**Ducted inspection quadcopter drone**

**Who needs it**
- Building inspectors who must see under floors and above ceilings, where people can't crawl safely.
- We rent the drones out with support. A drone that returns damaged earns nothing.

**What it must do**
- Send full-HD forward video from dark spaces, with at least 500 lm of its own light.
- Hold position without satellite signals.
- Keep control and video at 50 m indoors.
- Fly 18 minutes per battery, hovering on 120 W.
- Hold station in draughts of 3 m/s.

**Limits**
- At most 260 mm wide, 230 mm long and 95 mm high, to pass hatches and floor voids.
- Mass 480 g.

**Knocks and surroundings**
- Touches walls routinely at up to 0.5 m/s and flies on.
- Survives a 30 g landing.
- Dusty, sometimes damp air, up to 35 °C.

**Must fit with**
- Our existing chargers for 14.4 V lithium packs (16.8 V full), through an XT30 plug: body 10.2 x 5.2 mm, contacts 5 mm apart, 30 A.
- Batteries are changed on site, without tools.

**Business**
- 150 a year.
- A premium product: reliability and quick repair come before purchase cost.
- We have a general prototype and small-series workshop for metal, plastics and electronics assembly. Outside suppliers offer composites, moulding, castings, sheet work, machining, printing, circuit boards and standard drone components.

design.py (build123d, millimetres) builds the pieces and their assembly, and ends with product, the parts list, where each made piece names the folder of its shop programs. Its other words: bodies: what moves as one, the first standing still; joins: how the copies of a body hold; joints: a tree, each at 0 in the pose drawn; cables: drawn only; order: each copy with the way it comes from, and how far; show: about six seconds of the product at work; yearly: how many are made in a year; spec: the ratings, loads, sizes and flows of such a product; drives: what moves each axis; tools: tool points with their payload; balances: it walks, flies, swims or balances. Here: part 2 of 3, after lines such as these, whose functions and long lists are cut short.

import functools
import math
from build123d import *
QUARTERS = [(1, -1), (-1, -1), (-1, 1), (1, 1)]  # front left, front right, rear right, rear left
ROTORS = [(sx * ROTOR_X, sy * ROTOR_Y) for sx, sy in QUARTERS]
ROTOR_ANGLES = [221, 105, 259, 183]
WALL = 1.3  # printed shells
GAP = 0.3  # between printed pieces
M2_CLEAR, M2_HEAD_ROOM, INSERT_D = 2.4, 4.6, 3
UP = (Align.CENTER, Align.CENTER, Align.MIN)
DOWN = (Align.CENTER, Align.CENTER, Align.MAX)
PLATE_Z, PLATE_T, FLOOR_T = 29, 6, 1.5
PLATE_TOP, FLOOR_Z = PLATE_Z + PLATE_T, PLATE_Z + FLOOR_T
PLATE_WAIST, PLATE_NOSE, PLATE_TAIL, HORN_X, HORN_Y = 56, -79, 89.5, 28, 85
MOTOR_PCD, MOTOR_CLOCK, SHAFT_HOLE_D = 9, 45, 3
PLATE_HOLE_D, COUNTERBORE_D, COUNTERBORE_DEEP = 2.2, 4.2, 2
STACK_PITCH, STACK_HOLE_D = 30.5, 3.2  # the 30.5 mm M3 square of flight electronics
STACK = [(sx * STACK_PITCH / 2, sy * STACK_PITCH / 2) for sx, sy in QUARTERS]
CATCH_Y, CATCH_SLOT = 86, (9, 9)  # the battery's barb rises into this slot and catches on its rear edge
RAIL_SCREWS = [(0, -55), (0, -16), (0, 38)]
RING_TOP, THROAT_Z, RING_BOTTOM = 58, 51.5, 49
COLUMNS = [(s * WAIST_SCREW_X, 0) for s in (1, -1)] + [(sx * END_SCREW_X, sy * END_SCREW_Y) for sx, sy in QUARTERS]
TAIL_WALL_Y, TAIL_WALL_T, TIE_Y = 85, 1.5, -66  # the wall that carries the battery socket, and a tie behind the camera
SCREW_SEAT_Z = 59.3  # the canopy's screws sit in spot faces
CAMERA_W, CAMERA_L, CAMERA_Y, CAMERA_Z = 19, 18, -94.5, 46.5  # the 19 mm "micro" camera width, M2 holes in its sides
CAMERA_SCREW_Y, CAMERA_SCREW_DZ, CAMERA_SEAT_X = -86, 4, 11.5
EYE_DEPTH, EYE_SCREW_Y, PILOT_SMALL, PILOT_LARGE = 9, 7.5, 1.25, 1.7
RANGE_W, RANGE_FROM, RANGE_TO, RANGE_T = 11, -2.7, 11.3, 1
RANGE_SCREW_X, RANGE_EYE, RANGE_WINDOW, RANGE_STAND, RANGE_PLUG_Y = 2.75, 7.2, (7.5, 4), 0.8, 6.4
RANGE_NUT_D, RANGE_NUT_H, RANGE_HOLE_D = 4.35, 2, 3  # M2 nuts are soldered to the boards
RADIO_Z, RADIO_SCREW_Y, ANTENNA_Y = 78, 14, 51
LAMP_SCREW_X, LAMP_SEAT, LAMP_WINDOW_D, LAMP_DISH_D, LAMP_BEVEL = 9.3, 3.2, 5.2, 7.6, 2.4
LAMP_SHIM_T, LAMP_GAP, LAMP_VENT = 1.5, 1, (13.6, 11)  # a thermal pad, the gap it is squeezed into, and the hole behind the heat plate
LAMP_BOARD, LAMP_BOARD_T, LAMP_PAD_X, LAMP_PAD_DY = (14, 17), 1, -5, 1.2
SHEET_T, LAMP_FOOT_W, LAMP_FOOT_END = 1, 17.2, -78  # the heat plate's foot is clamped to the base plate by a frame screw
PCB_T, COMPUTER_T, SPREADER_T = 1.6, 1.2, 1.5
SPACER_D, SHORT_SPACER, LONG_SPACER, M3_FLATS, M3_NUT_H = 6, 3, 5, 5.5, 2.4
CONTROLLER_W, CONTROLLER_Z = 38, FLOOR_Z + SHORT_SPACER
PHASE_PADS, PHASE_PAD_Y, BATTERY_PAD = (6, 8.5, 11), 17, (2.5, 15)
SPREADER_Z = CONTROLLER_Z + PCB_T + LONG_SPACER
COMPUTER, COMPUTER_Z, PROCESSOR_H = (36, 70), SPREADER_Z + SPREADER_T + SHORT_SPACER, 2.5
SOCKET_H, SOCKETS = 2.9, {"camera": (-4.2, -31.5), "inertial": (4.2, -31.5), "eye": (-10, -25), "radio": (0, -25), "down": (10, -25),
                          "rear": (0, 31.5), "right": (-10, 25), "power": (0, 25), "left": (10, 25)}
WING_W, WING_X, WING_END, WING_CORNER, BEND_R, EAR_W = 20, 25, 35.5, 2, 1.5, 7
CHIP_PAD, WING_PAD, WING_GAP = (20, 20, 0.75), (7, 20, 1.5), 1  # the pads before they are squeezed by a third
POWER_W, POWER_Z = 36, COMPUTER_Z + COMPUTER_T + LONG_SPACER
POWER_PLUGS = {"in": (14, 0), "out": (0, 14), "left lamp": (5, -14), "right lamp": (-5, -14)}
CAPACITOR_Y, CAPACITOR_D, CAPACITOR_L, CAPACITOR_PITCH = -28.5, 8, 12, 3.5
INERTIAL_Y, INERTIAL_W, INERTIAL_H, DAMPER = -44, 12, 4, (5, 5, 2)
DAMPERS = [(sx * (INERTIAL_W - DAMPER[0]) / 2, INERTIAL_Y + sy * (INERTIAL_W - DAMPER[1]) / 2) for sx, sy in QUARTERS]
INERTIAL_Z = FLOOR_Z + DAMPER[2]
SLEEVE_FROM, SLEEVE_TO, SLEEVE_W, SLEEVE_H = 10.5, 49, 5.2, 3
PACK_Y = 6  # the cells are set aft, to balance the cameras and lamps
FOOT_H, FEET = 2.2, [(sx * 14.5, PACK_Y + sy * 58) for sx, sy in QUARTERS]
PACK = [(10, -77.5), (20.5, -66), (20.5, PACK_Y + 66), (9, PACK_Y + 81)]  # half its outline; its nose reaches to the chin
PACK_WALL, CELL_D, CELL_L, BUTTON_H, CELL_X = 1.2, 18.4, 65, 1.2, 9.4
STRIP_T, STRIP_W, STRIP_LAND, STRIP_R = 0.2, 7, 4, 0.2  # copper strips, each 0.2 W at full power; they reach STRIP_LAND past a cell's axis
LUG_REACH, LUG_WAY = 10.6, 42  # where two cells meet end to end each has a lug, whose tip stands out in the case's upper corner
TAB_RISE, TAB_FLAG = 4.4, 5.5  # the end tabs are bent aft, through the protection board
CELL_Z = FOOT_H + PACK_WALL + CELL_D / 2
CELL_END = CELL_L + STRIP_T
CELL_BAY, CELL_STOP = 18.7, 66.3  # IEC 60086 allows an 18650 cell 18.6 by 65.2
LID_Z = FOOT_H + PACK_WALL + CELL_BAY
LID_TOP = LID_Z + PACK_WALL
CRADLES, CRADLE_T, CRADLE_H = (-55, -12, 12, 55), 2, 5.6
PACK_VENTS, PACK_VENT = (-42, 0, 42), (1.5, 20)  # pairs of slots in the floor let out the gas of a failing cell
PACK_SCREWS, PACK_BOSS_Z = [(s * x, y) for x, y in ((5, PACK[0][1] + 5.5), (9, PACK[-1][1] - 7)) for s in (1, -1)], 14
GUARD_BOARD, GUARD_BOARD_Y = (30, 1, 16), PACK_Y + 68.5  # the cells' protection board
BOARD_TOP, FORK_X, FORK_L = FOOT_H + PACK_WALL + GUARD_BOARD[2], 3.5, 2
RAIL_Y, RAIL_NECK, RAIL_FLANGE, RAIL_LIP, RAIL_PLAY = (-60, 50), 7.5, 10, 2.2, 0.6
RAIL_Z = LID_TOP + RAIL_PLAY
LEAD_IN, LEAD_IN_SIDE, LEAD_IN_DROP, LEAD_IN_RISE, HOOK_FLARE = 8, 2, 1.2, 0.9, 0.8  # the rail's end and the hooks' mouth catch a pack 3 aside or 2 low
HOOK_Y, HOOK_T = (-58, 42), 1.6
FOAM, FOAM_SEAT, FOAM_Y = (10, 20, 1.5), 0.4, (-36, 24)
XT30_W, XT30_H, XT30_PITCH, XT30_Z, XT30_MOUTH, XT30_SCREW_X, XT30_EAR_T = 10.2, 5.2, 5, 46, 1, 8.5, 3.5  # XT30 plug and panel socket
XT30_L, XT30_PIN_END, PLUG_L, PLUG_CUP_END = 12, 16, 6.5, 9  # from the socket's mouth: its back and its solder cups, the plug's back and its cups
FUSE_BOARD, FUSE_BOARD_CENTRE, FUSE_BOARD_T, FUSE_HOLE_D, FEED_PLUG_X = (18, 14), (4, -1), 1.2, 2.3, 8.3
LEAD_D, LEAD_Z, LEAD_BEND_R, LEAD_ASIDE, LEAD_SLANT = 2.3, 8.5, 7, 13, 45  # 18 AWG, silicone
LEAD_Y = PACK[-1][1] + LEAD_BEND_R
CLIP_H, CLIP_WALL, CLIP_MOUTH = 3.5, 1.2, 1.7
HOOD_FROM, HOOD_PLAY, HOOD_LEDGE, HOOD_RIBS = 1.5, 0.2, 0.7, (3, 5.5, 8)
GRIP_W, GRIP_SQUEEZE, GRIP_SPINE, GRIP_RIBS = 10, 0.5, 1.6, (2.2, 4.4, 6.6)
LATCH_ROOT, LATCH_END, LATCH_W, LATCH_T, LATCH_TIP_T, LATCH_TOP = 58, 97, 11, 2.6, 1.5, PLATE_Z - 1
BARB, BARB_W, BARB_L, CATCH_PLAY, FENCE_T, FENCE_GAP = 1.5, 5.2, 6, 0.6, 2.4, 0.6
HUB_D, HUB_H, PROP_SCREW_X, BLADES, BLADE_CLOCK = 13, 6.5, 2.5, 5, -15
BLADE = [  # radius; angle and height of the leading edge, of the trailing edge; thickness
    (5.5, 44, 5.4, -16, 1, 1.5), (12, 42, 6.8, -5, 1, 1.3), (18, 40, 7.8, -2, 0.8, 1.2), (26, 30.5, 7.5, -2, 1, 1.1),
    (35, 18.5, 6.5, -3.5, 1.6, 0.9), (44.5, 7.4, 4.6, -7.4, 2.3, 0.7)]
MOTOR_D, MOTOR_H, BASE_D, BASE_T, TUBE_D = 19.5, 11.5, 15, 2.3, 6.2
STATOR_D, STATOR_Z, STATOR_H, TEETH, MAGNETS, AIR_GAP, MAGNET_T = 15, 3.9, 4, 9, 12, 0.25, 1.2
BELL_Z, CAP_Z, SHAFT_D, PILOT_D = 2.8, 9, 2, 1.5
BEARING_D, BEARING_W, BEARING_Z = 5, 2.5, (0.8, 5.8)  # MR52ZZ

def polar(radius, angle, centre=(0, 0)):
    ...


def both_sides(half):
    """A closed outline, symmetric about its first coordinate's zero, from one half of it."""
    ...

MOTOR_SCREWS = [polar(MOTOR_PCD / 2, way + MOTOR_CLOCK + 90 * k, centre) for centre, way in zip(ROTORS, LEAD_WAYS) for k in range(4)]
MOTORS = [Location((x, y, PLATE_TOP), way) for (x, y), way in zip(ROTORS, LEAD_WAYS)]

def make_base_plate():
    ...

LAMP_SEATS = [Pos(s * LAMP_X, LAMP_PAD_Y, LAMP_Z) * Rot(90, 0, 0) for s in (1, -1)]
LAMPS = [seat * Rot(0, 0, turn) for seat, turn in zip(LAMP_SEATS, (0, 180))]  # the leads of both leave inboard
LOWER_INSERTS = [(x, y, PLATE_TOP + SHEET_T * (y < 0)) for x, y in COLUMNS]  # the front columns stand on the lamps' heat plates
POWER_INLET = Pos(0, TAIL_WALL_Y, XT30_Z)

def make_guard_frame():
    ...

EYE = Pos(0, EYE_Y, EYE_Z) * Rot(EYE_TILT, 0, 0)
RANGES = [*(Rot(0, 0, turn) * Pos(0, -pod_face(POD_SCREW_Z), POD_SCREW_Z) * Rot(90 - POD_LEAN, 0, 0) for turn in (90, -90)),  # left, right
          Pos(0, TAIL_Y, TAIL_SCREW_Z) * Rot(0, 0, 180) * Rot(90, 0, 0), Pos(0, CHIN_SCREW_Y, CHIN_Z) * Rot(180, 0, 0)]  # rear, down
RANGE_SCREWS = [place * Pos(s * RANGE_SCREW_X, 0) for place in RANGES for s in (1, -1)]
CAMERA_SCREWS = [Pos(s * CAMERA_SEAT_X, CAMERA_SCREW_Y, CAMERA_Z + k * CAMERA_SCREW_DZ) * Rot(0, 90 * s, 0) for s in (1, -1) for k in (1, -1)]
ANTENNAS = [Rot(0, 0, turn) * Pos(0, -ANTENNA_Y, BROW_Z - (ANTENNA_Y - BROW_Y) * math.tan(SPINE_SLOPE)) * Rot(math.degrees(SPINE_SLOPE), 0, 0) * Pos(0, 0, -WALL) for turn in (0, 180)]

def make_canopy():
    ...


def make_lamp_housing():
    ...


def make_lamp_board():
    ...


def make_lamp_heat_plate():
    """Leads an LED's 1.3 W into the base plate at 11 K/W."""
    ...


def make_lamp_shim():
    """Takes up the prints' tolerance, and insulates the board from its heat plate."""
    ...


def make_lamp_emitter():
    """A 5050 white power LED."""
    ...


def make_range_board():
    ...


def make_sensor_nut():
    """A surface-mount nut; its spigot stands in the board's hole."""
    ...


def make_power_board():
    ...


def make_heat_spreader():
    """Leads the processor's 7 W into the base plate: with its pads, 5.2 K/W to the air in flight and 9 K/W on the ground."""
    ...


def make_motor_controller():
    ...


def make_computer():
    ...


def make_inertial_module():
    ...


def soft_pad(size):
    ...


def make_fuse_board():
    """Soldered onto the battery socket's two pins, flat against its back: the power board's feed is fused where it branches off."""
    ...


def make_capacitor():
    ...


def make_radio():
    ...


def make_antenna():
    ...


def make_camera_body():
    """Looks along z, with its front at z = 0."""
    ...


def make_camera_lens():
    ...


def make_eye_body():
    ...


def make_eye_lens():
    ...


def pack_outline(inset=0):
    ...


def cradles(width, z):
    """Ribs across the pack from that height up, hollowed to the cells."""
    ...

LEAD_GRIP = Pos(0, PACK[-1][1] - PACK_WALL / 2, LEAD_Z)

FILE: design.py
def grip_jaw(height):
    """One jaw of the lead's grip, from the lead's axis up to that height, or down to it: three grooved ribs on a spine."""
    way = math.copysign(1, height)
    with BuildPart() as jaw:
        with BuildSketch(Plane.XY.offset(way * GAP / 2)):
            with Locations(*[(0, -y) for y in GRIP_RIBS]):
                Rectangle(GRIP_W, PACK_WALL)
            Rectangle(GRIP_SPINE, GRIP_RIBS[-1], align=(Align.CENTER, Align.MAX))
        extrude(amount=height - way * GAP / 2)
        with Locations((0, 0, -way * GRIP_SQUEEZE / 2)), GridLocations(XT30_PITCH, 1, 2, 1):
            Cylinder(LEAD_D / 2, 3 * GRIP_RIBS[-1], rotation=(90, 0, 0), mode=Mode.SUBTRACT)
    return LEAD_GRIP * jaw.part


def make_battery_case():
    floor = FOOT_H + PACK_WALL
    ribs, jaw = cradles(2 * PACK[1][0] - PACK_WALL, FOOT_H + PACK_WALL / 2), grip_jaw(floor - LEAD_Z)
    with BuildPart() as case:
        extrude(Pos(0, 0, FOOT_H) * pack_outline(), LID_Z - FOOT_H, dir=(0, 0, 1))
        chamfer(case.edges().group_by(Axis.Z)[0], 0.8)
        extrude(Pos(0, 0, floor) * pack_outline(PACK_WALL), LID_Z, dir=(0, 0, 1), mode=Mode.SUBTRACT)
        add([ribs, jaw])
        with Locations(*[(0, PACK_Y + s * (CELL_STOP + 0.5), floor) for s in (1, -1)]):
            Box(30, 1, 4, align=UP)  # end stops for the cells
        with Locations(*[(s * (GUARD_BOARD[0] / 2 + 0.2), GUARD_BOARD_Y, floor) for s in (1, -1)]):
            Box(3, 4, 5, align=UP)  # posts, slotted for the protection board
        with Locations((0, GUARD_BOARD_Y, floor)):
            Box(GUARD_BOARD[0] + 2 * GAP, GUARD_BOARD[1] + 0.5, 6, align=UP, mode=Mode.SUBTRACT)
        with Locations(*[(x, y, FOOT_H) for x, y in PACK_SCREWS]):
            Cylinder(3.5, PACK_BOSS_Z - FOOT_H, align=UP)
            Cylinder(M2_HEAD_ROOM / 2 + 0.1, PACK_BOSS_Z - FOOT_H - 2, align=UP, mode=Mode.SUBTRACT)
            Cylinder(M2_CLEAR / 2 + 0.1, PACK_BOSS_Z, align=UP, mode=Mode.SUBTRACT)
        with BuildSketch(Plane.XY.offset(FOOT_H)):
            with Locations(*[(0, PACK_Y + y) for y in PACK_VENTS]), GridLocations(4, 1, 2, 1):
                SlotOverall(PACK_VENT[1], PACK_VENT[0], rotation=90)
        extrude(amount=PACK_WALL, mode=Mode.SUBTRACT)
        with Locations(LEAD_GRIP):  # the lead is laid into this notch, which a tongue of the lid closes
            Box(GRIP_W + 2 * GAP, 2 * PACK_WALL, LID_Z, align=UP, mode=Mode.SUBTRACT)
            with GridLocations(XT30_PITCH, 1, 2, 1):
                Cylinder(LEAD_D / 2 + 0.1, 2 * PACK_WALL, rotation=(90, 0, 0), mode=Mode.SUBTRACT)
    return case.part


def hook_slot(flare):
    """The way between the hooks, in which the rail runs."""
    flange, neck, lip = RAIL_FLANGE + GAP + flare, RAIL_NECK + GAP + flare, RAIL_Z + RAIL_LIP + flare
    return both_sides([(flange, LID_TOP), (flange, lip), (neck, lip), (neck, PLATE_Z)])


def make_battery_lid():
    hook_x, hook_z, catch = RAIL_FLANGE + GAP + HOOK_T, RAIL_Z + RAIL_LIP + HOOK_T, CATCH_Y - CATCH_PLAY
    block, fence, saddles = RAIL_Y[1] + 2, LATCH_W / 2 + FENCE_GAP, cradles(3 * CELL_X, LID_Z + PACK_WALL / 2 - CRADLE_H)
    jaw, clip_end, clip_back = grip_jaw(LID_Z - LEAD_Z), LEAD_ASIDE + (XT30_PITCH + LEAD_D) / 2 + CLIP_WALL, LEAD_Y + LEAD_D / 2 + 0.8
    with BuildPart() as lid:
        extrude(Pos(0, 0, LID_Z) * pack_outline(), PACK_WALL, dir=(0, 0, 1))
        chamfer(lid.edges().group_by(Axis.Z)[-1], 0.4)
        extrude(Pos(0, 0, LID_Z) * (pack_outline(PACK_WALL + GAP) - pack_outline(PACK_WALL + GAP + 1)), 1.5, dir=(0, 0, -1))
        add(saddles)  # they pass a landing's load from the rail to the cells' cradles
        with Locations(*[(x, y, PACK_BOSS_Z) for x, y in PACK_SCREWS]):
            Cylinder(2.5, LID_Z - PACK_BOSS_Z, align=UP)
            Cylinder(PILOT_LARGE / 2, LID_Z - PACK_BOSS_Z, align=UP, mode=Mode.SUBTRACT)
        # two forks hold the protection board's upper edge, and keep it down in its slots
        with BuildSketch(*[Plane.YZ.offset(s * FORK_X).shift_origin((s * FORK_X, GUARD_BOARD_Y, BOARD_TOP)) for s in (1, -1)]):
            slot = GUARD_BOARD[1] / 2 + 0.2
            Polygon(*both_sides([(slot, GAP), (slot, 0.6 - FORK_L), (slot + 0.4, -FORK_L), (slot + 1.4, -FORK_L), (slot + 1.4, LID_Z - BOARD_TOP)]), align=None)
        extrude(amount=1, both=True)
        add(jaw)
        with Locations(LEAD_GRIP):
            with Locations((0, 0, GAP / 2)):
                Box(GRIP_W, PACK_WALL, LID_Z - LEAD_Z - GAP / 2, align=UP)
            with GridLocations(XT30_PITCH, 1, 2, 1):
                Cylinder(LEAD_D / 2 + 0.1, 2 * PACK_WALL, rotation=(90, 0, 0), mode=Mode.SUBTRACT)
        # two unbroken hooks that hang on the rail's flanges, with a flared mouth, and the foam's seats between them
        with BuildSketch(Plane.XZ.offset(-HOOK_Y[1])):
            Polygon(*both_sides([(hook_x + 1, LID_TOP), (hook_x, hook_z)]), align=None)
            Polygon(*hook_slot(0), align=None, mode=Mode.SUBTRACT)
        extrude(amount=HOOK_Y[1] - HOOK_Y[0])
        for y, flare in ((HOOK_Y[0], HOOK_FLARE), (HOOK_Y[0] + LEAD_IN / 2, 0)):
            with BuildSketch(Plane.XZ.offset(-y)):
                Polygon(*hook_slot(flare), align=None)
        loft(ruled=True, mode=Mode.SUBTRACT)
        with Locations(*[(0, y, LID_TOP) for y in FOAM_Y]):
            Box(FOAM[0] + 2 * GAP, FOAM[1] + 2 * GAP, FOAM_SEAT, align=DOWN, mode=Mode.SUBTRACT)
        # the latch's root, and two fences that guard it and stop the pack against the base plate's tail
        nose = [(block, LID_TOP), (block, LATCH_TOP - 2), (block + 4, LATCH_TOP)]
        with BuildSketch(Plane.YZ):
            Polygon(*nose, (LATCH_ROOT, LATCH_TOP), (LATCH_ROOT, LID_TOP), align=None)
        extrude(amount=fence, both=True)
        with BuildSketch(Plane.YZ.offset(fence), Plane.YZ.offset(-fence - FENCE_T)):
            Polygon(*nose, (PLATE_TAIL, LATCH_TOP), (PLATE_TAIL, FLOOR_Z + 0.5), (PLATE_TAIL + 2, FLOOR_Z + 0.5), (PLATE_TAIL + 3.5, LATCH_TOP - 1),
                    (PACK[-1][1], LID_Z), (PACK[-1][1] - 4, LID_Z), (PACK[-1][1] - 4, LID_TOP), align=None)
        extrude(amount=FENCE_T, dir=(1, 0, 0))
        # a clip on the left fence, which the lead's two soft cores are pressed into from behind
        with BuildSketch(Plane.XY.offset(LATCH_TOP)) as clip:
            Polygon((fence, PACK[-1][1] - 3), (fence + FENCE_T, PACK[-1][1] - 3), (clip_end, LEAD_Y - 3), (clip_end, clip_back), (fence, clip_back), align=None)
            fillet(clip.vertices().group_by(Axis.X)[-1], 0.6)
            with Locations((LEAD_ASIDE, LEAD_Y)), GridLocations(XT30_PITCH, 1, 2, 1):
                Circle(LEAD_D / 2 + 0.1, mode=Mode.SUBTRACT)
                Polygon(*both_sides([(CLIP_MOUTH / 2, 0), (CLIP_MOUTH / 2, LEAD_D / 2), (LEAD_D / 2, clip_back - LEAD_Y)]), align=None, mode=Mode.SUBTRACT)
        extrude(amount=CLIP_H, dir=(0, 0, -1))
        # the latch: a tapered leaf with a thumb tab and a ramped barb
        with BuildSketch(Plane.YZ):
            Polygon((LATCH_ROOT, LATCH_TOP - LATCH_T), (LATCH_END, LATCH_TOP - LATCH_TIP_T), (LATCH_END, LATCH_TOP + 4.5),
                    (LATCH_END - 3, LATCH_TOP + 4.5), (LATCH_END - 4, LATCH_TOP), (LATCH_ROOT, LATCH_TOP), align=None)
        extrude(amount=LATCH_W / 2, both=True)
        with BuildSketch(Plane.YZ):
            Polygon((catch, LATCH_TOP), (catch, PLATE_Z + BARB), (catch - 0.8, PLATE_Z + BARB), (catch - BARB_L, LATCH_TOP), align=None)
        extrude(amount=BARB_W / 2, both=True)
    return lid.part


def make_battery_rail():
    """A tee whose rear end tapers on every side, to lead the hooks and the foam on."""
    front, rear = RAIL_Y
    taper, lip = rear - LEAD_IN, RAIL_Z + RAIL_LIP
    with BuildPart() as rail:
        with BuildSketch(Plane.YZ):
            Polygon((front, RAIL_Z), (rear, RAIL_Z), (rear, lip - LEAD_IN_DROP), (taper, lip), (front, lip), align=None)
        extrude(amount=RAIL_FLANGE, both=True)
        for half, mode in ((RAIL_FLANGE, Mode.INTERSECT), (RAIL_NECK, Mode.ADD)):
            with BuildSketch(Plane.XY.offset(RAIL_Z)):
                Polygon(*both_sides([(half, front), (half, taper), (half - LEAD_IN_SIDE, rear)]), align=None)
            extrude(amount=PLATE_Z - RAIL_Z, mode=mode)
        with BuildSketch(Plane.YZ):
            Polygon((taper, RAIL_Z), (rear, RAIL_Z), (rear, RAIL_Z + LEAD_IN_RISE), align=None)
        extrude(amount=FOAM[0] / 2 + GAP, both=True, mode=Mode.SUBTRACT)
        with BuildSketch(Plane.XY.offset(RAIL_Z + 1)):  # lightening pockets
            for (_, a), (_, b) in zip(RAIL_SCREWS, RAIL_SCREWS[1:]):
                with Locations((0, (a + b) / 2)):
                    RectangleRounded(2 * RAIL_NECK - 3, b - a - 8, 2)
        extrude(amount=PLATE_Z - RAIL_Z, mode=Mode.SUBTRACT)
        with Locations(*[(x, y, PLATE_Z) for x, y in RAIL_SCREWS]):
            CounterBoreHole(M2_CLEAR / 2, INSERT_D / 2, 4.3)
    return rail.part


def make_battery_socket():
    """XT30 with pins, for a panel; its mouth is at y = 0 and faces +y."""
    with BuildPart() as socket:
        Box(XT30_W, XT30_L, XT30_H, align=(Align.CENTER, Align.MAX, Align.CENTER))
        with BuildSketch(Plane.XZ.offset(XT30_MOUTH + TAIL_WALL_T)):
            SlotCenterToCenter(2 * XT30_SCREW_X, XT30_H)
            with GridLocations(2 * XT30_SCREW_X, 1, 2, 1):
                Circle(1, mode=Mode.SUBTRACT)
        extrude(amount=XT30_EAR_T)
        Box(XT30_W - 1.4, 6, XT30_H - 1.4, align=(Align.CENTER, Align.MAX, Align.CENTER), mode=Mode.SUBTRACT)
        with Locations(*[(s * XT30_PITCH / 2, -1) for s in (1, -1)]):
            Cylinder(1, XT30_PIN_END - 1, rotation=(90, 0, 0), align=UP)
    return socket.part


def make_battery_plug():
    with BuildPart() as plug:
        Box(XT30_W, PLUG_L, XT30_H, align=(Align.CENTER, Align.MIN, Align.CENTER))
        Box(XT30_W - 1.6, 5.8, XT30_H - 1.6, align=(Align.CENTER, Align.MAX, Align.CENTER))
        with Locations(*[(s * XT30_PITCH / 2, PLUG_CUP_END) for s in (1, -1)]):
            Cylinder(1, 4, rotation=(90, 0, 0), align=UP)
        with Locations(*[(s * XT30_PITCH / 2, -3) for s in (1, -1)]):
            Cylinder(1, 6, rotation=(90, 0, 0), mode=Mode.SUBTRACT)
    return plug.part


def make_plug_hood():
    """A ribbed grip, filled with epoxy and pushed over the plug's back: it buries the solder cups, and leads both cores out sideways."""
    bore, lead_y = (XT30_W + 2 * HOOD_PLAY, XT30_H + 2 * HOOD_PLAY), LEAD_Y - TAIL_WALL_Y - XT30_MOUTH
    outside, room_end = [size + 2 * PACK_WALL for size in bore], PLUG_CUP_END + 0.5
    with BuildPart() as hood:
        with BuildSketch(Plane.XZ.offset(-HOOD_FROM)):
            RectangleRounded(*outside, 1.2)
        extrude(amount=HOOD_FROM - room_end - PACK_WALL)
        chamfer(hood.edges().group_by(Axis.Y)[-1], 0.5)
        with BuildSketch(*[Plane.XZ.offset(-y) for y in HOOD_RIBS]):
            RectangleRounded(outside[0] + 0.8, outside[1] + 0.8, 1.6)
        extrude(amount=0.5, both=True)
        Box(bore[0], PLUG_L, bore[1], align=(Align.CENTER, Align.MIN, Align.CENTER), mode=Mode.SUBTRACT)
        chamfer(hood.faces().sort_by(Axis.Y)[0].inner_wires()[0].edges(), 0.3)
        Box(bore[0] - 2 * HOOD_LEDGE, room_end, bore[1] - 2 * HOOD_LEDGE, align=(Align.CENTER, Align.MIN, Align.CENTER), mode=Mode.SUBTRACT)
        with BuildSketch(*[Plane(Pos(s * XT30_PITCH / 2, 0) * Rot(0, 90 + LEAD_SLANT, 0)) for s in (1, -1)]):
            SlotCenterToCenter(2 * lead_y, LEAD_D + 0.1, rotation=90)
        extrude(amount=XT30_W, mode=Mode.SUBTRACT)
    return hood.part


def make_cell():
    with BuildPart() as cell:
        Cylinder(CELL_D / 2, CELL_L - BUTTON_H, align=UP)
        chamfer(cell.edges().filter_by(GeomType.CIRCLE), 0.4)
        Cylinder(3.3, CELL_L, align=UP)
    return cell.part


def strip(length):
    """A cell strip laid flat along x, from STRIP_LAND before the cell's axis."""
    with BuildSketch() as plan:
        with Locations((length / 2 - STRIP_LAND, 0)):
            RectangleRounded(length, STRIP_W, 1.5)
    return plan.sketch


def make_cell_bridge():
    with BuildPart() as bridge:
        extrude(strip(2 * (CELL_X + STRIP_LAND)), STRIP_T)
    return bridge.part


def make_cell_lug():
    """Welded to its cell while that is still alone; when the cells are butted, the tips of two lugs are welded along their edge."""
    with BuildPart() as lug:
        extrude(strip(STRIP_LAND + LUG_REACH), STRIP_T)
    return lug.part


def make_cell_tab():
    """Welded to an end cell; its flag is soldered into the protection board."""
    with BuildPart() as tab:
        with BuildSketch(Plane.XZ) as section:
            Polygon((-STRIP_LAND, 0), (TAB_RISE, 0), (TAB_RISE, TAB_FLAG), (TAB_RISE - STRIP_T, TAB_FLAG), (TAB_RISE - STRIP_T, STRIP_T), (-STRIP_LAND, STRIP_T), align=None)
            fillet(section.vertices().sort_by_distance((TAB_RISE - STRIP_T, STRIP_T))[0], STRIP_R)
            fillet(section.vertices().sort_by_distance((TAB_RISE, 0))[0], STRIP_R + STRIP_T)
        extrude(amount=STRIP_W / 2, both=True)
        fillet(tab.edges().filter_by(Axis.Z).group_by(Axis.X)[0] + tab.edges().filter_by(Axis.X).group_by(Axis.Z)[-1], 1.5)
    return tab.part


def make_protection_board():
    with BuildPart() as board:
        Box(*GUARD_BOARD, align=UP)
        with Locations((0, 0, 0.6 * GUARD_BOARD[2])), GridLocations(6, GUARD_BOARD[1] + 1, 4, 2):
            Box(5, 1, 6)  # eight transistors, above the lead's pads
        with Locations((0, 0, CELL_Z + TAB_RISE - STRIP_T - FOOT_H - PACK_WALL)), GridLocations(2 * CELL_X, 1, 2, 1):
            Box(STRIP_W + 2 * GAP, GUARD_BOARD[1], 1, align=UP, mode=Mode.SUBTRACT)  # plated slots for the end tabs
    return board.part


# ---------------------------------------------------------------- drives


def tube(outer, inner, z, height):
    with BuildPart() as ring:
        with BuildSketch(Plane.XY.offset(z)):
            Circle(outer / 2)
            Circle(inner / 2, mode=Mode.SUBTRACT)
        extrude(amount=height)
    return ring.part


def make_motor_base():
    """Its leads leave along +x."""
    with BuildPart() as base:
        with BuildSketch():
            Circle(BASE_D / 2)
            with PolarLocations(BASE_D / 2 - 0.6, 4):
                Circle(2.6, mode=Mode.SUBTRACT)
            with PolarLocations(MOTOR_PCD / 2, 4, MOTOR_CLOCK):
                Circle(1, mode=Mode.SUBTRACT)
        extrude(amount=BASE_T)
        Cylinder(TUBE_D / 2, BEARING_Z[1] + BEARING_W, align=UP)
        Hole(BEARING_D / 2 - 0.4)
        Cylinder(BEARING_D / 2, BEARING_Z[0] + BEARING_W, align=UP, mode=Mode.SUBTRACT)
        with Locations((0, 0, BEARING_Z[1])):
            Cylinder(BEARING_D / 2, BEARING_W, align=UP, mode=Mode.SUBTRACT)
    return base.part


def make_motor_stator():
    with BuildPart() as stack:
        with BuildSketch(Plane.XY.offset(STATOR_Z)):
            Circle(STATOR_D / 2)
            Circle(STATOR_D / 2 - 0.6, mode=Mode.SUBTRACT)
            with PolarLocations(STATOR_D / 2, TEETH, 180 / TEETH):
                Rectangle(2, 1.2, mode=Mode.SUBTRACT)
            with PolarLocations(5.1, TEETH):
                Rectangle(4, 1.3)
            Circle(TUBE_D / 2 + 0.7)
            Circle(TUBE_D / 2, mode=Mode.SUBTRACT)
        extrude(amount=STATOR_H)
    return stack.part


def make_motor_winding():
    links = tube(9.6, 8, STATOR_Z - 1, 0.6)
    with BuildPart() as coils:
        with BuildSketch(Plane.YZ.offset(4.2)) as turn:
            with Locations((0, STATOR_Z + STATOR_H / 2)):
                RectangleRounded(2.9, STATOR_H + 1.6, 0.8)
                Rectangle(1.3, STATOR_H, mode=Mode.SUBTRACT)
        coil = extrude(amount=2.5, mode=Mode.PRIVATE)
        with PolarLocations(0, TEETH):
            add(coil)
        add(links)
        with Locations((5.9, 0, 0.6)):
            Box(1, 3.8, 1.4, align=UP)  # the three phase ends
            Box(1, 1, STATOR_Z - 1.2, align=UP)
    return coils.part


def make_motor_ring():
    return tube(MOTOR_D, STATOR_D + 2 * AIR_GAP + 2 * MAGNET_T, BELL_Z, CAP_Z - BELL_Z)


def make_motor_magnets():
    ring = tube(STATOR_D + 2 * AIR_GAP + 2 * MAGNET_T, STATOR_D + 2 * AIR_GAP, STATOR_Z - 0.5, STATOR_H + 1.4)
    with BuildPart() as magnets:
        add(ring)
        with Locations((0, 0, STATOR_Z - 0.5)), PolarLocations(STATOR_D / 2 + 1, MAGNETS):
            Box(3, 0.7, STATOR_H + 1, align=UP, mode=Mode.SUBTRACT)
    return magnets.part


def make_motor_cap():
    with BuildPart() as cap:
        with BuildSketch(Plane.XZ):
            Polygon((SHAFT_D / 2, BEARING_Z[1] + BEARING_W), (1.4, BEARING_Z[1] + BEARING_W), (1.4, CAP_Z), (MOTOR_D / 2, CAP_Z), (MOTOR_D / 2, CAP_Z + 0.5), (MOTOR_D / 2 - 0.8, CAP_Z + 1.2),
                    (4.8, CAP_Z + 1.6), (4.2, MOTOR_H), (SHAFT_D / 2, MOTOR_H), align=None)
        revolve(axis=Axis.Z)
        with BuildSketch(Plane.XY.offset(CAP_Z)) as windows:
            Circle(MOTOR_D / 2 - 1.3)
            Circle(4.9, mode=Mode.SUBTRACT)
            with PolarLocations(6.5, 6):
                Rectangle(6, 1.3, rotation=20, mode=Mode.SUBTRACT)
            fillet(windows.vertices(), 0.5)
        extrude(amount=3, mode=Mode.SUBTRACT)
        with GridLocations(2 * PROP_SCREW_X, 1, 2, 1):
            Hole(1)
    return cap.part


def make_motor_shaft():
    groove = tube(SHAFT_D + 1, 1.5, BEARING_Z[0] - 0.4, 0.4)
    with BuildPart() as shaft:
        with Locations((0, 0, 0.1)):
            Cylinder(SHAFT_D / 2, MOTOR_H - 0.1, align=UP)
            Cylinder(PILOT_D / 2, MOTOR_H + 4, align=UP)
        chamfer(shaft.edges().group_by(Axis.Z)[-1], 0.3)
        add(groove, mode=Mode.SUBTRACT)
    return shaft.part


def make_motor_clip():
    ring = tube(3.2, 1.5, BEARING_Z[0] - 0.4, 0.4)
    with BuildPart() as clip:
        add(ring)
        Box(3, 1.2, 3, align=(Align.MIN, Align.CENTER, Align.MIN), mode=Mode.SUBTRACT)
    return clip.part


def make_bearing_outer():
    return tube(BEARING_D, 3.5, 0, BEARING_W)


def make_bearing_inner():
    return tube(3.4, SHAFT_D, 0, BEARING_W)


def make_lead_sleeve():
    """Braided sleeve over a motor's three leads, with a shrunk collar at the motor; it lies along x."""
    with BuildPart() as sleeve:
        for length, more in ((SLEEVE_TO - SLEEVE_FROM, 0), (9, 0.7)):
            with BuildSketch(Plane.YZ.offset(SLEEVE_FROM)):
                RectangleRounded(SLEEVE_W + more, SLEEVE_H + more / 2, 1.2, align=(Align.CENTER, Align.MIN))
            extrude(amount=length)
        with BuildSketch(Plane.YZ.offset(SLEEVE_FROM)):
            with Locations((0, SLEEVE_H / 2)):
                RectangleRounded(SLEEVE_W - 0.8, SLEEVE_H - 0.8, 0.8)
        extrude(amount=SLEEVE_TO, mode=Mode.SUBTRACT)
    return sleeve.part


def blade_section(radius, lead, lead_z, trail, trail_z, thick):
    """A cambered aerofoil between the blade's two edges."""
    nose, tail = Vector(*polar(radius, lead), lead_z), Vector(*polar(radius, trail), trail_z)
    chord = tail - nose
    out = Vector(*polar(1, (lead + trail) / 2), 0)
    up = chord.cross(out).normalized()
    shape = [(1, 0.2), (0.65, 0.95), (0.3, 1.1), (0.06, 0.5), (0, 0), (0.06, -0.1), (0.3, 0.1), (0.65, 0.25), (1, -0.2)]
    points = [nose + chord * along + up * (high * thick) for along, high in shape]
    return Wire([Edge.make_spline(points), Edge.make_line(points[-1], points[0])])


@functools.cache
def make_propeller_ccw():
    blade = Solid.make_loft([blade_section(*row) for row in BLADE])
    with BuildPart() as prop:
        Cylinder(HUB_D / 2, HUB_H, align=UP)
        fillet(prop.edges().group_by(Axis.Z)[-1], 0.5)
        with PolarLocations(0, BLADES, BLADE_CLOCK):
            add(blade)
        Hole(0.77)
        with Locations((PROP_SCREW_X, 0, HUB_H), (-PROP_SCREW_X, 0, HUB_H)):
            CounterBoreHole(1.1, 2.1, 0.5)
    return prop.part


def make_propeller_cw():
    with BuildPart() as prop:
        add(mirror(make_propeller_ccw(), Plane.XZ, mode=Mode.PRIVATE))
    return prop.part


# ---------------------------------------------------------------- standard parts


def pan_screw(d, length, head_d, head_h, point=0):
    """ISO 7045 pan head with a cross recess; with a point, it cuts its own thread."""
    with BuildPart() as screw:
        with BuildSketch(Plane.XZ):
            with BuildLine():
                tip = [(0.1 * d, -length), (d / 2, point - length)] if point else [(0.38 * d, -length), (d / 2, 0.12 * d - length)]
                Polyline((0.3 * head_d, head_h), (0, head_h), (0, -length), *tip, (d / 2, 0), (head_d / 2, 0), (head_d / 2, 0.45 * head_h))
                TangentArc((head_d / 2, 0.45 * head_h), (0.3 * head_d, head_h), tangent=(0, 1))
            make_face()
        revolve(axis=Axis.Z)
        with Locations((0, 0, head_h)), PolarLocations(0, 2, 0, 180):
            Box(0.5 * head_d, 0.13 * head_d, 0.6 * head_h, align=DOWN, mode=Mode.SUBTRACT)
    return screw.part


def cap_screw(d, length, head_d, point=0):
    """ISO 4762 socket head; with a point, it cuts its own thread."""
    with BuildPart() as screw:
        Cylinder(head_d / 2, d, align=UP)
        Cylinder(d / 2, length, align=DOWN)
        chamfer(screw.edges().group_by(Axis.Z)[-1], 0.1 * d)
        chamfer(screw.edges().group_by(Axis.Z)[0], point or 0.1 * d)
        with BuildSketch(Plane.XY.offset(d)):
            RegularPolygon(0.75, 6, major_radius=False)  # 1.5 mm key
        extrude(amount=-0.55 * d, mode=Mode.SUBTRACT)
    return screw.part


def make_sensor_screw():
    """ISO 10642 M2 x 6."""
    with BuildPart() as screw:
        Cone(1, 2.24, 1.24, align=DOWN)
        Cylinder(1, 6, align=DOWN)
        with BuildSketch():
            RegularPolygon(0.65, 6, major_radius=False)
        extrude(amount=-0.9, mode=Mode.SUBTRACT)
    return screw.part


def nut(d, flats, height, collar=0):
    """A nut or hexagon standoff; with a collar, it has a nylon insert."""
    with BuildPart() as body:
        with BuildSketch():
            RegularPolygon(flats / 2, 6, major_radius=False, rotation=30)
        extrude(amount=height)
        if collar:
            Cylinder(0.475 * flats, height + collar, align=UP)
        Hole(d / 2)
    return body.part


def make_stack_screw():
    """ISO 7380 M3 x 30."""
    with BuildPart() as screw:
        with BuildSketch(Plane.XZ):
            with BuildLine():
                Polyline((1.2, 1.65), (0, 1.65), (0, -30), (1.15, -30), (1.5, -29.65), (1.5, 0), (2.85, 0), (2.85, 0.25))
                ThreePointArc((2.85, 0.25), (2.2, 1.15), (1.2, 1.65))
            make_face()
        revolve(axis=Axis.Z)
        with BuildSketch(Plane.XY.offset(1.65)):
            RegularPolygon(1, 6, major_radius=False)
        extrude(amount=-1.1, mode=Mode.SUBTRACT)
    return screw.part


def make_short_spacer():
    with BuildPart() as spacer:
        Cylinder(SPACER_D / 2, SHORT_SPACER, align=UP)
        chamfer(spacer.edges().filter_by(GeomType.CIRCLE), 0.2)
        Hole(STACK_HOLE_D / 2)
    return spacer.part


def make_foot():
    with BuildPart() as foot:
        Cone(3.4, 4, FOOT_H, align=DOWN)
    return foot.part


def along_cells(side, y, way):
    """A place on a row of cells, y from the pack's middle: z points aft, and x that many degrees up from outboard."""
    return Location(Plane((side * CELL_X, PACK_Y + y, CELL_Z), x_dir=(side * math.cos(math.radians(way)), 0, math.sin(math.radians(way))), z_dir=(0, 1, 0)))


LUGS = [along_cells(s, y, LUG_WAY) for s, y in ((1, -STRIP_T), (1, 0), (-1, -STRIP_T), (-1, 0))]
PAD_Z = CONTROLLER_Z + PCB_T + 0.3
XT30 = POWER_INLET * Pos(0, XT30_MOUTH)
FUSE_SEAT = XT30 * Pos(0, -XT30_L) * Rot(90, 0, 0)

if __name__ == "__main__":
    bells = [Location((x, y, PLATE_TOP), angle) for (x, y), angle in zip(ROTORS, ROTOR_ANGLES)]
    flip, along_y = Rot(180, 0, 0), Rot(-90, 0, 0)
    camera = Pos(0, CAMERA_Y, CAMERA_Z) * Rot(90, 0, 0)
    cells = [*(Pos(CELL_X, PACK_Y + y, CELL_Z) * along_y for y in (-CELL_END, STRIP_T)), *(Pos(-CELL_X, PACK_Y + y, CELL_Z) * flip * along_y for y in (-STRIP_T, CELL_END))]
    stack = lambda z: [Pos(x, y, z) for x, y in STACK]
    base, stator, winding, outer, inner = make_motor_base(), make_motor_stator(), make_motor_winding(), make_bearing_outer(), make_bearing_inner()
    ring, magnets, cap, shaft, clip, sleeve = make_motor_ring(), make_motor_magnets(), make_motor_cap(), make_motor_shaft(), make_motor_clip(), make_lead_sleeve()
    clockwise, anticlockwise = make_propeller_cw(), make_propeller_ccw()
    housing, lamp_board, heat_plate, emitter, range_board = make_lamp_housing(), make_lamp_board(), make_lamp_heat_plate(), make_lamp_emitter(), make_range_board()
    antenna, cell, lug, tab, foot, foam, wing_pad = make_antenna(), make_cell(), make_cell_lug(), make_cell_tab(), make_foot(), soft_pad(FOAM), soft_pad(WING_PAD)
    short_spacer, long_spacer, insert = make_short_spacer(), tube(SPACER_D, STACK_HOLE_D, 0, LONG_SPACER), tube(INSERT_D, 2, -4, 4)
    pan_5, pan_6 = (pan_screw(2, length, 4, 1.6) for length in (5, 6))
    tapping_small, tapping_short, tapping_long = pan_screw(1.6, 6, 3, 1.3, 1.3), pan_screw(2.2, 6.5, 4.2, 1.8, 1.8), pan_screw(2.2, 9.5, 4.2, 1.8, 1.8)
    cap_6, cap_8, lamp_screw, stack_screw, sensor_screw = cap_screw(2, 6, 3.8), cap_screw(2, 8, 3.8), cap_screw(1.6, 8, 3, 0.4), make_stack_screw(), make_sensor_screw()
    sensor_nut, standoff, lock_nut = make_sensor_nut(), nut(3, M3_FLATS, LONG_SPACER), nut(3, M3_FLATS, M3_NUT_H, 1.6)
    shim, insulator, damper = make_lamp_shim(), tube(CELL_D - 1, 10, CELL_L - BUTTON_H, 0.25), soft_pad(DAMPER)
    assembly = Compound(children=[
        Pos(0, 0, PLATE_Z) * make_base_plate(),  # Base plate-1
        Location() * make_guard_frame(),  # Guard frame-1
        Location() * make_canopy(),  # Canopy-1
        *[Pos(x, y, RING_TOP) * insert for x, y in COLUMNS],  # Insert
        *[Pos(*place) * flip * insert for place in LOWER_INSERTS],  # Insert
        *[Pos(x, y, PLATE_Z) * insert for x, y in RAIL_SCREWS],  # Insert
        *[Pos(x, y, SCREW_SEAT_Z) * cap_6 for x, y in COLUMNS],  # Canopy screw
        *[Pos(x, y, PLATE_Z + COUNTERBORE_DEEP) * flip * cap_8 for x, y in COLUMNS],  # Frame screw
        *[place * base for place in MOTORS],  # Motor base
        *[place * stator for place in MOTORS],  # Motor stator
        *[place * winding for place in MOTORS],  # Motor winding
        *[place * Pos(0, 0, z) * outer for place in MOTORS for z in BEARING_Z],  # Motor bearing outer
        *[place * Pos(0, 0, z) * inner for place in bells for z in BEARING_Z],  # Motor bearing inner
        *[place * shaft for place in bells],  # Motor shaft
        *[place * clip for place in bells],  # Motor clip
        *[place * cap for place in bells],  # Motor bell
        *[place * ring for place in bells],  # Motor flux ring
        *[place * magnets for place in bells],  # Motor magnets
        *[Pos(x, y, PLATE_Z + COUNTERBORE_DEEP) * flip * cap_6 for x, y in MOTOR_SCREWS],  # Motor screw
        *[place * sleeve for place in MOTORS],  # Lead sleeve
        *[place * Pos(0, 0, MOTOR_H) * clockwise for place in bells[::2]],  # Clockwise propeller
        *[place * Pos(0, 0, MOTOR_H) * anticlockwise for place in bells[1::2]],  # Anticlockwise propeller
        *[place * Pos(s * PROP_SCREW_X, 0, MOTOR_H + HUB_H - 0.5) * cap_8 for place in bells for s in (1, -1)],  # Propeller screw
        *[place * housing for place in LAMPS],  # Lamp housing
        *[place * Pos(0, 0, -SHEET_T) * heat_plate for place in LAMP_SEATS],  # Lamp heat plate
        *[place * shim for place in LAMP_SEATS],  # Lamp thermal pad
        *[place * Pos(0, 0, LAMP_GAP) * lamp_board for place in LAMPS],  # Lamp board
        *[place * Pos(0, 0, LAMP_GAP + LAMP_BOARD_T) * emitter for place in LAMPS],  # Lamp LED
        *[place * Pos(s * LAMP_SCREW_X, 0, LAMP_SEAT) * lamp_screw for place in LAMPS for s in (1, -1)],  # Lamp screw
        camera * make_camera_body(),  # Main camera-1
        camera * Pos(0, 0, -0.4) * make_camera_lens(),  # Main camera lens-1
        *[place * pan_5 for place in CAMERA_SCREWS],  # Camera screw
        EYE * make_eye_body(),  # Tracking camera-1
        EYE * make_eye_lens(),  # Tracking camera lens-1
        *[EYE * Pos(0, s * EYE_SCREW_Y, -EYE_DEPTH - 1) * flip * tapping_small for s in (1, -1)],  # Tracking camera screw
        *[place * Pos(0, 0, -WALL - RANGE_STAND - RANGE_T) * range_board for place in RANGES],  # Range board
        *[place * sensor_screw for place in RANGE_SCREWS],  # Sensor screw
        *[place * Pos(0, 0, -WALL - RANGE_STAND - RANGE_T) * sensor_nut for place in RANGE_SCREWS],  # Sensor nut
        Pos(0, 0, RADIO_Z) * make_radio(),  # Radio-1
        *[Pos(0, s * RADIO_SCREW_Y, RADIO_Z - 1) * flip * tapping_short for s in (1, -1)],  # Radio screw
        *[place * antenna for place in ANTENNAS],  # Antenna
        *[place * flip * stack_screw for place in stack(PLATE_Z)],  # Stack screw
        *[place * short_spacer for place in stack(FLOOR_Z) + stack(COMPUTER_Z - SHORT_SPACER)],  # Short spacer
        *[place * standoff for place in stack(CONTROLLER_Z + PCB_T)],  # Standoff
        *[place * long_spacer for place in stack(POWER_Z - LONG_SPACER)],  # Long spacer
        Pos(0, 0, CONTROLLER_Z) * make_motor_controller(),  # Motor controller-1
        Pos(0, CAPACITOR_Y, FLOOR_Z + CAPACITOR_D / 2) * along_y * make_capacitor(),  # Capacitor-1
        *[Pos(x, y, FLOOR_Z) * damper for x, y in DAMPERS],  # Damping pad
        Pos(0, INERTIAL_Y, INERTIAL_Z) * make_inertial_module(),  # Inertial module-1
        Pos(0, 0, COMPUTER_Z) * make_computer(),  # Computer-1
        Pos(0, 0, COMPUTER_Z - PROCESSOR_H) * flip * soft_pad(CHIP_PAD),  # Thermal pad-1
        *[Pos(s * (WING_END - WING_PAD[0] / 2), 0, FLOOR_Z) * wing_pad for s in (1, -1)],  # Wing thermal pad
        Pos(0, 0, SPREADER_Z) * make_heat_spreader(),  # Heat spreader-1
        Pos(0, 0, POWER_Z) * make_power_board(),  # Power board-1
        *[place * lock_nut for place in stack(POWER_Z + PCB_T)],  # Stack nut
        Location() * make_battery_rail(),  # Battery rail-1
        *[Pos(x, y, FLOOR_Z) * pan_6 for x, y in RAIL_SCREWS],  # Rail screw
        XT30 * make_battery_socket(),  # Battery socket-1
        FUSE_SEAT * make_fuse_board(),  # Fuse board-1
        *[POWER_INLET * Pos(s * XT30_SCREW_X, 0) * along_y * pan_5 for s in (1, -1)],  # Socket screw
        XT30 * make_battery_plug(),  # Battery plug-1
        XT30 * make_plug_hood(),  # Plug hood-1
        Location() * make_battery_case(),  # Battery case-1
        Location() * make_battery_lid(),  # Battery lid-1
        *[Pos(0, y, LID_TOP - FOAM_SEAT) * foam for y in FOAM_Y],  # Foam pad
        *[place * cell for place in cells],  # Cell
        *[place * insulator for place in cells],  # Cell insulator
        along_cells(1, -CELL_END - STRIP_T, 180) * make_cell_bridge(),  # Cell bridge-1
        *[place * lug for place in LUGS],  # Cell lug
        *[along_cells(s, CELL_END, 90) * tab for s in (1, -1)],  # Cell tab
        Pos(0, GUARD_BOARD_Y, FOOT_H + PACK_WALL) * make_protection_board(),  # Protection board-1
        *[Pos(x, y, PACK_BOSS_Z - 2) * flip * tapping_long for x, y in PACK_SCREWS],  # Battery screw
        *[Pos(x, y, FOOT_H) * foot for x, y in FEET],  # Foot
    ])


def copies(name, *numbers):
    return [f"{name}-{n}" for n in numbers]


def each(name, count):
    return copies(name, *range(1, count + 1))


NYLON = {"material": "PA12", "finish": "#47474c plastic"}
MOTOR = "brushless outrunner motor 1504, 2950 KV, 16.8 V, 15 A, shaft 1.5"
MAIN_CAMERA = "camera module, 1/2.3 inch, 1920 x 1080, 118 degrees, 3.3 V 0.6 W"
TRACKING_CAMERA = "global-shutter fisheye camera module, 3.3 V 0.3 W"
PROPELLER = {"material": "PC", "finish": "#5a5452 clear", "grams": 2.8}


def tapped(start, end):
    return {"male": False, "d": 2, "pitch": 0.4, "from": list(start), "to": list(end)}


pieces = {
    "Base plate": {"folder": "base_plate", "material": "aluminium 6061-T6", "finish": "black anodised"},
    "Guard frame": {"folder": "guard_frame", **NYLON},
    "Canopy": {"folder": "canopy", **NYLON},
    "Lamp housing": {"folder": "lamp_housing", **NYLON},
    "Battery rail": {"folder": "battery_rail", **NYLON},
    "Battery case": {"folder": "battery_case", **NYLON},
    "Battery lid": {"folder": "battery_lid", **NYLON},
    "Plug hood": {"folder": "plug_hood", **NYLON},
    "Heat spreader": {"folder": "heat_spreader", "material": "aluminium 1050-H14", "finish": "aluminium"},
    "Lamp heat plate": {"folder": "lamp_heat_plate", "material": "aluminium 1050-H14", "finish": "black anodised"},
    "Cell bridge": {"folder": "cell_bridge", "material": "copper", "finish": "copper"},
    "Cell lug": {"folder": "cell_lug", "material": "copper", "finish": "copper"},
    "Cell tab": {"folder": "cell_tab", "material": "copper", "finish": "copper"},
    "Power board": {"folder": "power_board", "material": "FR4", "finish": "green plastic"},
    "Fuse board": {"folder": "fuse_board", "material": "FR4", "finish": "green plastic"},
    "Lamp board": {"folder": "lamp_board", "material": "FR4", "finish": "black plastic"},
    "Range board": {"folder": "range_board", "material": "FR4", "finish": "black plastic"},
    "Motor base": {"bought": MOTOR, "material": "aluminium 7075", "finish": "black anodised", "grams": 1.1,
                   "threads": [tapped((*p, 0), (*p, BASE_T)) for p in [polar(MOTOR_PCD / 2, MOTOR_CLOCK + 90 * k) for k in range(4)]]},
    "Motor stator": {"bought": MOTOR, "material": "silicon steel", "finish": "blackened steel", "grams": 2.2},
    "Motor winding": {"bought": MOTOR, "material": "copper", "finish": "copper", "grams": 2},
    "Motor bearing outer": {"bought": MOTOR, "material": "bearing steel", "finish": "steel", "grams": 0.13},
    "Motor bearing inner": {"bought": MOTOR, "material": "bearing steel", "finish": "steel", "grams": 0.07},
    "Motor shaft": {"bought": MOTOR, "material": "hardened steel", "finish": "steel", "grams": 0.3},
    "Motor clip": {"bought": MOTOR, "material": "spring steel", "finish": "steel", "grams": 0.02},
    "Motor bell": {"bought": MOTOR, "material": "aluminium 7075", "finish": "aluminium", "grams": 0.8,
                   "threads": [tapped((s * PROP_SCREW_X, 0, MOTOR_H), (s * PROP_SCREW_X, 0, CAP_Z)) for s in (1, -1)]},
    "Motor flux ring": {"bought": MOTOR, "material": "steel", "finish": "steel", "grams": 2.2},
    "Motor magnets": {"bought": MOTOR, "material": "neodymium", "finish": "nickel", "grams": 2.1},
    "Clockwise propeller": {"bought": "propeller 3.5 inch (89 mm), five blades, clockwise, T-mount", **PROPELLER},
    "Anticlockwise propeller": {"bought": "propeller 3.5 inch (89 mm), five blades, anticlockwise, T-mount", **PROPELLER},
    "Lead sleeve": {"bought": "braided cable sleeve 4 mm with heat-shrink collar", "material": "PET", "finish": "black rubber", "grams": 0.2},
    "Lamp thermal pad": {"bought": "soft thermal pad 1.5 mm, 3 W/mK, die-cut 14 x 17", "material": "silicone", "finish": "grey rubber", "grams": 0.7},
    "Lamp LED": {"bought": "white power LED 5050, 2.8 V 0.7 A, 300 lm", "material": "ceramic", "finish": "#f4eca0 plastic", "grams": 0.03},
    "Main camera": {"bought": MAIN_CAMERA, "material": "aluminium", "finish": "black plastic", "grams": 7,
                    "threads": [tapped((s * CAMERA_W / 2, k * CAMERA_SCREW_DZ, CAMERA_Y - CAMERA_SCREW_Y), (s * (CAMERA_W / 2 - 4), k * CAMERA_SCREW_DZ, CAMERA_Y - CAMERA_SCREW_Y)) for s in (1, -1) for k in (1, -1)]},
    "Main camera lens": {"bought": MAIN_CAMERA, "material": "glass", "finish": "#1c1014 paint", "grams": 2},
    "Tracking camera": {"bought": TRACKING_CAMERA, "material": "PC", "finish": "black plastic", "grams": 2},
    "Tracking camera lens": {"bought": TRACKING_CAMERA, "material": "glass", "finish": "#7d7f8c paint", "grams": 0.5},
    "Radio": {"bought": "2.4 GHz control and video radio module, 5 V 1.5 W", "material": "FR4", "finish": "green plastic", "grams": 5},
    "Antenna": {"bought": "self-adhesive strip antenna 2.4 GHz", "material": "polyimide", "finish": "black plastic", "grams": 0.3},
    "Motor controller": {"bought": "four-channel brushless speed controller, 16.8 V, 4 x 20 A, with current shunt, current limit and telemetry, 30.5 mm holes",
                         "material": "FR4", "finish": "black plastic", "grams": 11},
    "Capacitor": {"bought": "electrolytic capacitor 330 uF 25 V, 8 x 12", "material": "aluminium", "finish": "dark blue plastic", "grams": 1},
    "Computer": {"bought": "flight computer module with CPU and GPU, 70 x 36, 5 V 7 W", "material": "FR4", "finish": "dark blue plastic", "grams": 16},
    "Inertial module": {"bought": "six-axis inertial sensor module in a metal case, 12 x 12 x 4, 3.3 V 10 mW", "material": "brass", "finish": "nickel", "grams": 3},
    "Damping pad": {"bought": "self-adhesive damping pad 5 x 5 x 2, microcellular urethane, dynamic modulus 60 kPa", "material": "foam", "finish": "black rubber", "grams": 0.02},
    "Thermal pad": {"bought": "soft thermal pad 20 x 20 x 0.75, 6 W/mK", "material": "silicone", "finish": "grey rubber", "grams": 0.9},
    "Wing thermal pad": {"bought": "soft thermal pad 7 x 20 x 1.5, 6 W/mK", "material": "silicone", "finish": "grey rubber", "grams": 0.6},
    "Foam pad": {"bought": "self-adhesive urethane foam pad 10 x 20 x 1.5 with a sliding film, 25 kPa", "material": "foam", "finish": "black rubber", "grams": 0.1},
    "Battery socket": {"bought": "XT30 panel connector, male, 30 A, two M2 ears", "material": "PA6", "finish": "yellow plastic", "grams": 1.5,
                       "threads": [tapped((s * XT30_SCREW_X, -XT30_MOUTH - TAIL_WALL_T, 0), (s * XT30_SCREW_X, -XT30_MOUTH - TAIL_WALL_T - XT30_EAR_T, 0)) for s in (1, -1)]},
    "Battery plug": {"bought": "XT30 connector, female, 30 A", "material": "PA6", "finish": "yellow plastic", "grams": 0.9},
    "Cell": {"bought": "lithium-ion cell 18650, 3.6 V, 3 Ah, 30 A, in its steel can", "material": "steel", "finish": "green plastic", "grams": 46},
    "Cell insulator": {"bought": "self-adhesive insulating ring for the plus end of an 18650 cell", "material": "paper", "finish": "dark green plastic", "grams": 0.04},
    "Protection board": {"bought": "4S lithium protection and balancing board 30 x 16, 40 A, trips at 60 A after 20 ms, with 40 A fuse and thermistor",
                         "material": "FR4", "finish": "green plastic", "grams": 3.5},
    "Foot": {"bought": "FOOT 8x2.2"},
    "Short spacer": {"bought": "aluminium round spacer M3 x 3, plain, outside 6", "material": "aluminium", "finish": "plain aluminium", "grams": 0.16},
    "Long spacer": {"bought": "round spacer M3 x 5, bore 3.2, outside 6, nylon", "material": "pa6", "finish": "natural white nylon", "grams": 0.115},
    "Standoff": {"bought": "hexagon standoff M3 x 5, tapped through, 5.5 across flats, nylon", "material": "pa6", "finish": "black plastic", "grams": 0.11,
                 "threads": [{"male": False, "d": 3, "pitch": 0.5, "from": [0, 0, 0], "to": [0, 0, LONG_SPACER]}]},
    # Screws into motors, camera and inserts have a nylon locking patch, which their standard names can't say
    "Insert": {"bought": "INSERT M2x4"},
    "Canopy screw": {"bought": "ISO4762 M2x6", "finish": "stainless steel"},
    "Frame screw": {"bought": "ISO4762 M2x8"},
    "Motor screw": {"bought": "ISO4762 M2x6"},
    "Propeller screw": {"bought": "ISO4762 M2x8", "finish": "stainless steel"},
    "Lamp screw": {"bought": "socket-head thread-forming screw for plastics 1.6 x 8", "material": "stainless steel", "finish": "stainless steel", "grams": 0.18,
                   "threads": [{"male": True, "d": 1.6, "pitch": -0.67, "from": [0, 0, 0], "to": [0, 0, -8]}]},
    "Camera screw": {"bought": "ISO7045 M2x5"},
    "Tracking camera screw": {"bought": "TAPPING 1.6x6"},
    "Sensor screw": {"bought": "ISO10642 M2x6", "finish": "stainless steel"},
    "Sensor nut": {"bought": "surface-mount nut M2 x 2, outside 4.35, tinned", "material": "steel", "finish": "tin", "grams": 0.2,
                   "threads": [tapped((0, 0, RANGE_T - 0.2), (0, 0, -RANGE_NUT_H))]},
    "Radio screw": {"bought": "TAPPING 2.2x6.5"},
    "Stack screw": {"bought": "ISO7380 M3x30"},
    "Stack nut": {"bought": "ISO10511 M3"},
    "Rail screw": {"bought": "ISO7045 M2x6"},
    "Socket screw": {"bought": "ISO7045 M2x5"},
    "Battery screw": {"bought": "TAPPING 2.2x9.5"},
}


def at(place, x, y, z):
    return [round(v, 2) for v in (place * Pos(x, y, z)).position]


def along(place, x, y, z):
    return [round(v, 3) for v in (place * Pos(x, y, z)).position - place.position]


def wire(d, finish, *way):
    return {"d": d, "finish": finish, "through": [["frame", list(point), list(heading)] for point, heading in way]}


def loom(d, colours, *way):
    """Cores side by side along one way: level, or twisted about it by the angle that follows a heading."""
    def across(heading, twist=0):
        side = Vector(heading).cross(Vector(0, 0, 1))
        side = side.normalized() if side.length > 0.01 else Vector(1, 0, 0)
        return (-side if side.X < -0.01 else side).rotate(Axis((0, 0, 0), heading), twist)

    return [wire(d, f"{colour} rubber", *[([round(v, 2) for v in Vector(point) + across(heading, *twist) * (d + 0.05) * (k - (len(colours) - 1) / 2)], heading) for point, heading, *twist in way])
            for k, colour in enumerate(colours)]


SENSOR_CORES, DATA_CORES = ("red", "yellow", "blue", "black", "white"), ("red", "white", "green", "black")
RISE, DROP, FORE, AFT, LEFT, RIGHT = (0, 0, 1), (0, 0, -1), (0, -1, 0), (0, 1, 0), (1, 0, 0), (-1, 0, 0)
POLES = ((1, "red rubber"), (-1, "black rubber"))
POWER_TOP, RANGE_BACK, GH_PITCH = POWER_Z + PCB_T, -WALL - RANGE_STAND - RANGE_T, 1.25
BOARD_FACE = GUARD_BOARD_Y - GUARD_BOARD[1] / 2


def into(socket):
    return (*SOCKETS[socket], COMPUTER_Z + COMPUTER_T + SOCKET_H), DROP


def from_range(k):
    return at(RANGES[k], 0, RANGE_PLUG_Y, RANGE_BACK), along(RANGES[k], 0, 0, -1)


def pack_lead(x):
    """From the protection board through the grip, slanting up to the clip, and slanting back to its cup in the plug's hood."""
    out, up = polar(1, LEAD_SLANT)
    aside, bend = LEAD_ASIDE - LEAD_BEND_R * (1 - up), LEAD_BEND_R * out
    rise, outward, inward = aside * up / out, (out, 0, up), (-out, 0, up)
    return [((x, BOARD_FACE + GUARD_BOARD[1], LEAD_Z), AFT), ((x, PACK[-1][1], LEAD_Z), AFT), ((x + LEAD_BEND_R * out, LEAD_Y, LEAD_Z + LEAD_BEND_R * up), outward),
            ((x + aside, LEAD_Y, LEAD_Z + rise), outward), ((x + LEAD_ASIDE, LEAD_Y, LEAD_Z + rise + bend), RISE),
            ((x + LEAD_ASIDE, LEAD_Y, XT30_Z - rise - bend), RISE), ((x + aside, LEAD_Y, XT30_Z - rise), inward), ((x + out, LEAD_Y, XT30_Z - up), inward)]


# Rails
#   Pack, 14.4 V (16.8 V full), 3 Ah, 43 Wh: cells -> protection board -> XT30 -> 18 AWG pair -> motor controller. It gives 10 A in hover, and
#     29.9 A at most, the rating of cells and plug: 1.4 A for the feed, and 28.5 A, which the controller's shunt holds the four motors to.
#     The protection board trips at 60 A, twice that, so that only a short opens it: with no limit at all the craft would draw 41.4 A.
#     Its low-voltage cut-out is at 2.3 V a cell; the computer reads the pack's voltage from the controller, eases the throttle to keep 2.8 V
#     a cell, and lands with a tenth of the charge left. The pack is charged off the craft, through its plug.
#   Feed of the power board, 1.4 A at most: the socket's pins -> fuse board, 2 A -> two 28 AWG cores and two 1 A contacts a pole, latched at both ends.
#   5 V, 2 A: the power board's step-down converter -> computer (1.4 A) -> radio (0.3 A); two 1 A contacts a pole.
#   3.3 V, 0.5 A: the computer's own regulator -> two cameras, four range sensors and the inertial module.
#   Lamp current, 0.7 A at 6.2 V: the power board's constant-current driver -> both LEDs in series; the computer switches it.
# Each motor: one 20 A channel of the controller, by three 24 AWG leads; 4 A a phase in hover, 10 A at its peak torque. The controller
#   brakes it electrically and reads its angle from the back-EMF; the computer commands the controller by a flat cable.
# Cameras, range sensors (left, right, rear, down), radio and inertial module: a socket each on the computer. The canopy's seven looms lie in
#   loose loops over everything else, and are plugged in while it stands on its side on the left-hand ducts. Antennas: coax from the radio.
# Stop: the handset's motor cut stops the controller's outputs, and a lost link lands the craft; pulling the battery's plug isolates everything.
cables = [
    # motors
    *[wire(1.2, "black rubber", (at(place, 6.4, y, 1.3), along(place, 1, 0, 0)), (at(place, SLEEVE_FROM + 2, y, SLEEVE_H / 2), along(place, 1, 0, 0)),
           (at(place, SLEEVE_TO, y, SLEEVE_H / 2), along(place, 1, 0, 0)), ((sx * pad, sy * PHASE_PAD_Y, PAD_Z + 0.6), (0, -sy, 0)))
      for place, (sx, sy) in zip(MOTORS, QUARTERS) for k, pad in enumerate(PHASE_PADS) for y in [1.3 * (k - 1) * sx * sy]],
    # socket to controller, the pack's lead from its protection board to the plug, and the three balance leads
    *[wire(LEAD_D, colour, (at(XT30, s * XT30_PITCH / 2, -XT30_PIN_END, 0), FORE), ((s * 5, 50, 35.5), FORE),
           *(((s * BATTERY_PAD[0], y, PAD_Z + LEAD_D / 2), FORE) for y in (CONTROLLER_W / 2 + 2, BATTERY_PAD[1]))) for s, colour in POLES],
    *[wire(LEAD_D, colour, *pack_lead(s * XT30_PITCH / 2)) for s, colour in POLES],
    *[wire(0.7, "white rubber", (at(place, LUG_REACH - 0.6, 0, STRIP_T), AFT), (at(place, LUG_REACH - 0.6, 0, CELL_END), AFT), ((s * 14, BOARD_FACE - 0.35, BOARD_TOP - 0.6), (-s, 0, 0)))
      for s, place in zip((1, -1), LUGS[1::2])],
    wire(0.7, "white rubber", ((0, PACK_Y - CELL_END, CELL_Z + STRIP_W / 2), AFT), ((0, BOARD_FACE, CELL_Z + STRIP_W / 2), AFT)),
    # capacitor, power board and lamps
    *[wire(0.6, "tin", ((x, CAPACITOR_Y + CAPACITOR_L / 2, FLOOR_Z + CAPACITOR_D / 2), AFT), *(((x, y, PAD_Z + 0.3), AFT) for y in (-CONTROLLER_W / 2, -PHASE_PAD_Y)))
      for x in (CAPACITOR_PITCH / 2, -CAPACITOR_PITCH / 2)],
    *[wire(0.9, f"{colour} rubber", (at(FUSE_SEAT, FEED_PLUG_X, pin, FUSE_BOARD_T), FORE), (at(FUSE_SEAT, FEED_PLUG_X, pin, FUSE_BOARD_T + 6), FORE), ((11, 46, XT30_Z + pin), FORE),
           ((14, 31 + 0.7 * pin, POWER_TOP + 2 + 0.7 * pin), (0.1, -1, 1)), ((x, y + 10, POWER_TOP + 13 + pin), FORE), ((x, y - pin, POWER_TOP + 4), DROP), ((x, y - pin, POWER_TOP), DROP))
      for k, colour in enumerate(("red", "red", "black", "black")) for pin, (x, y) in [((k - 1.5) * GH_PITCH, POWER_PLUGS["in"])]],
    *[wire(0.9, f"{colour} rubber", ((x, POWER_PLUGS["out"][1], POWER_TOP), RISE), ((x, POWER_PLUGS["out"][1], POWER_TOP + 4), RISE), ((x, 19.5, POWER_TOP + 9.5), AFT),
           ((x, SOCKETS["power"][1], POWER_TOP + 4), DROP), ((x, *into("power")[0][1:]), DROP))
      for k, colour in enumerate(("red", "red", "black", "black", "yellow"), -2) for x in [k * GH_PITCH]],
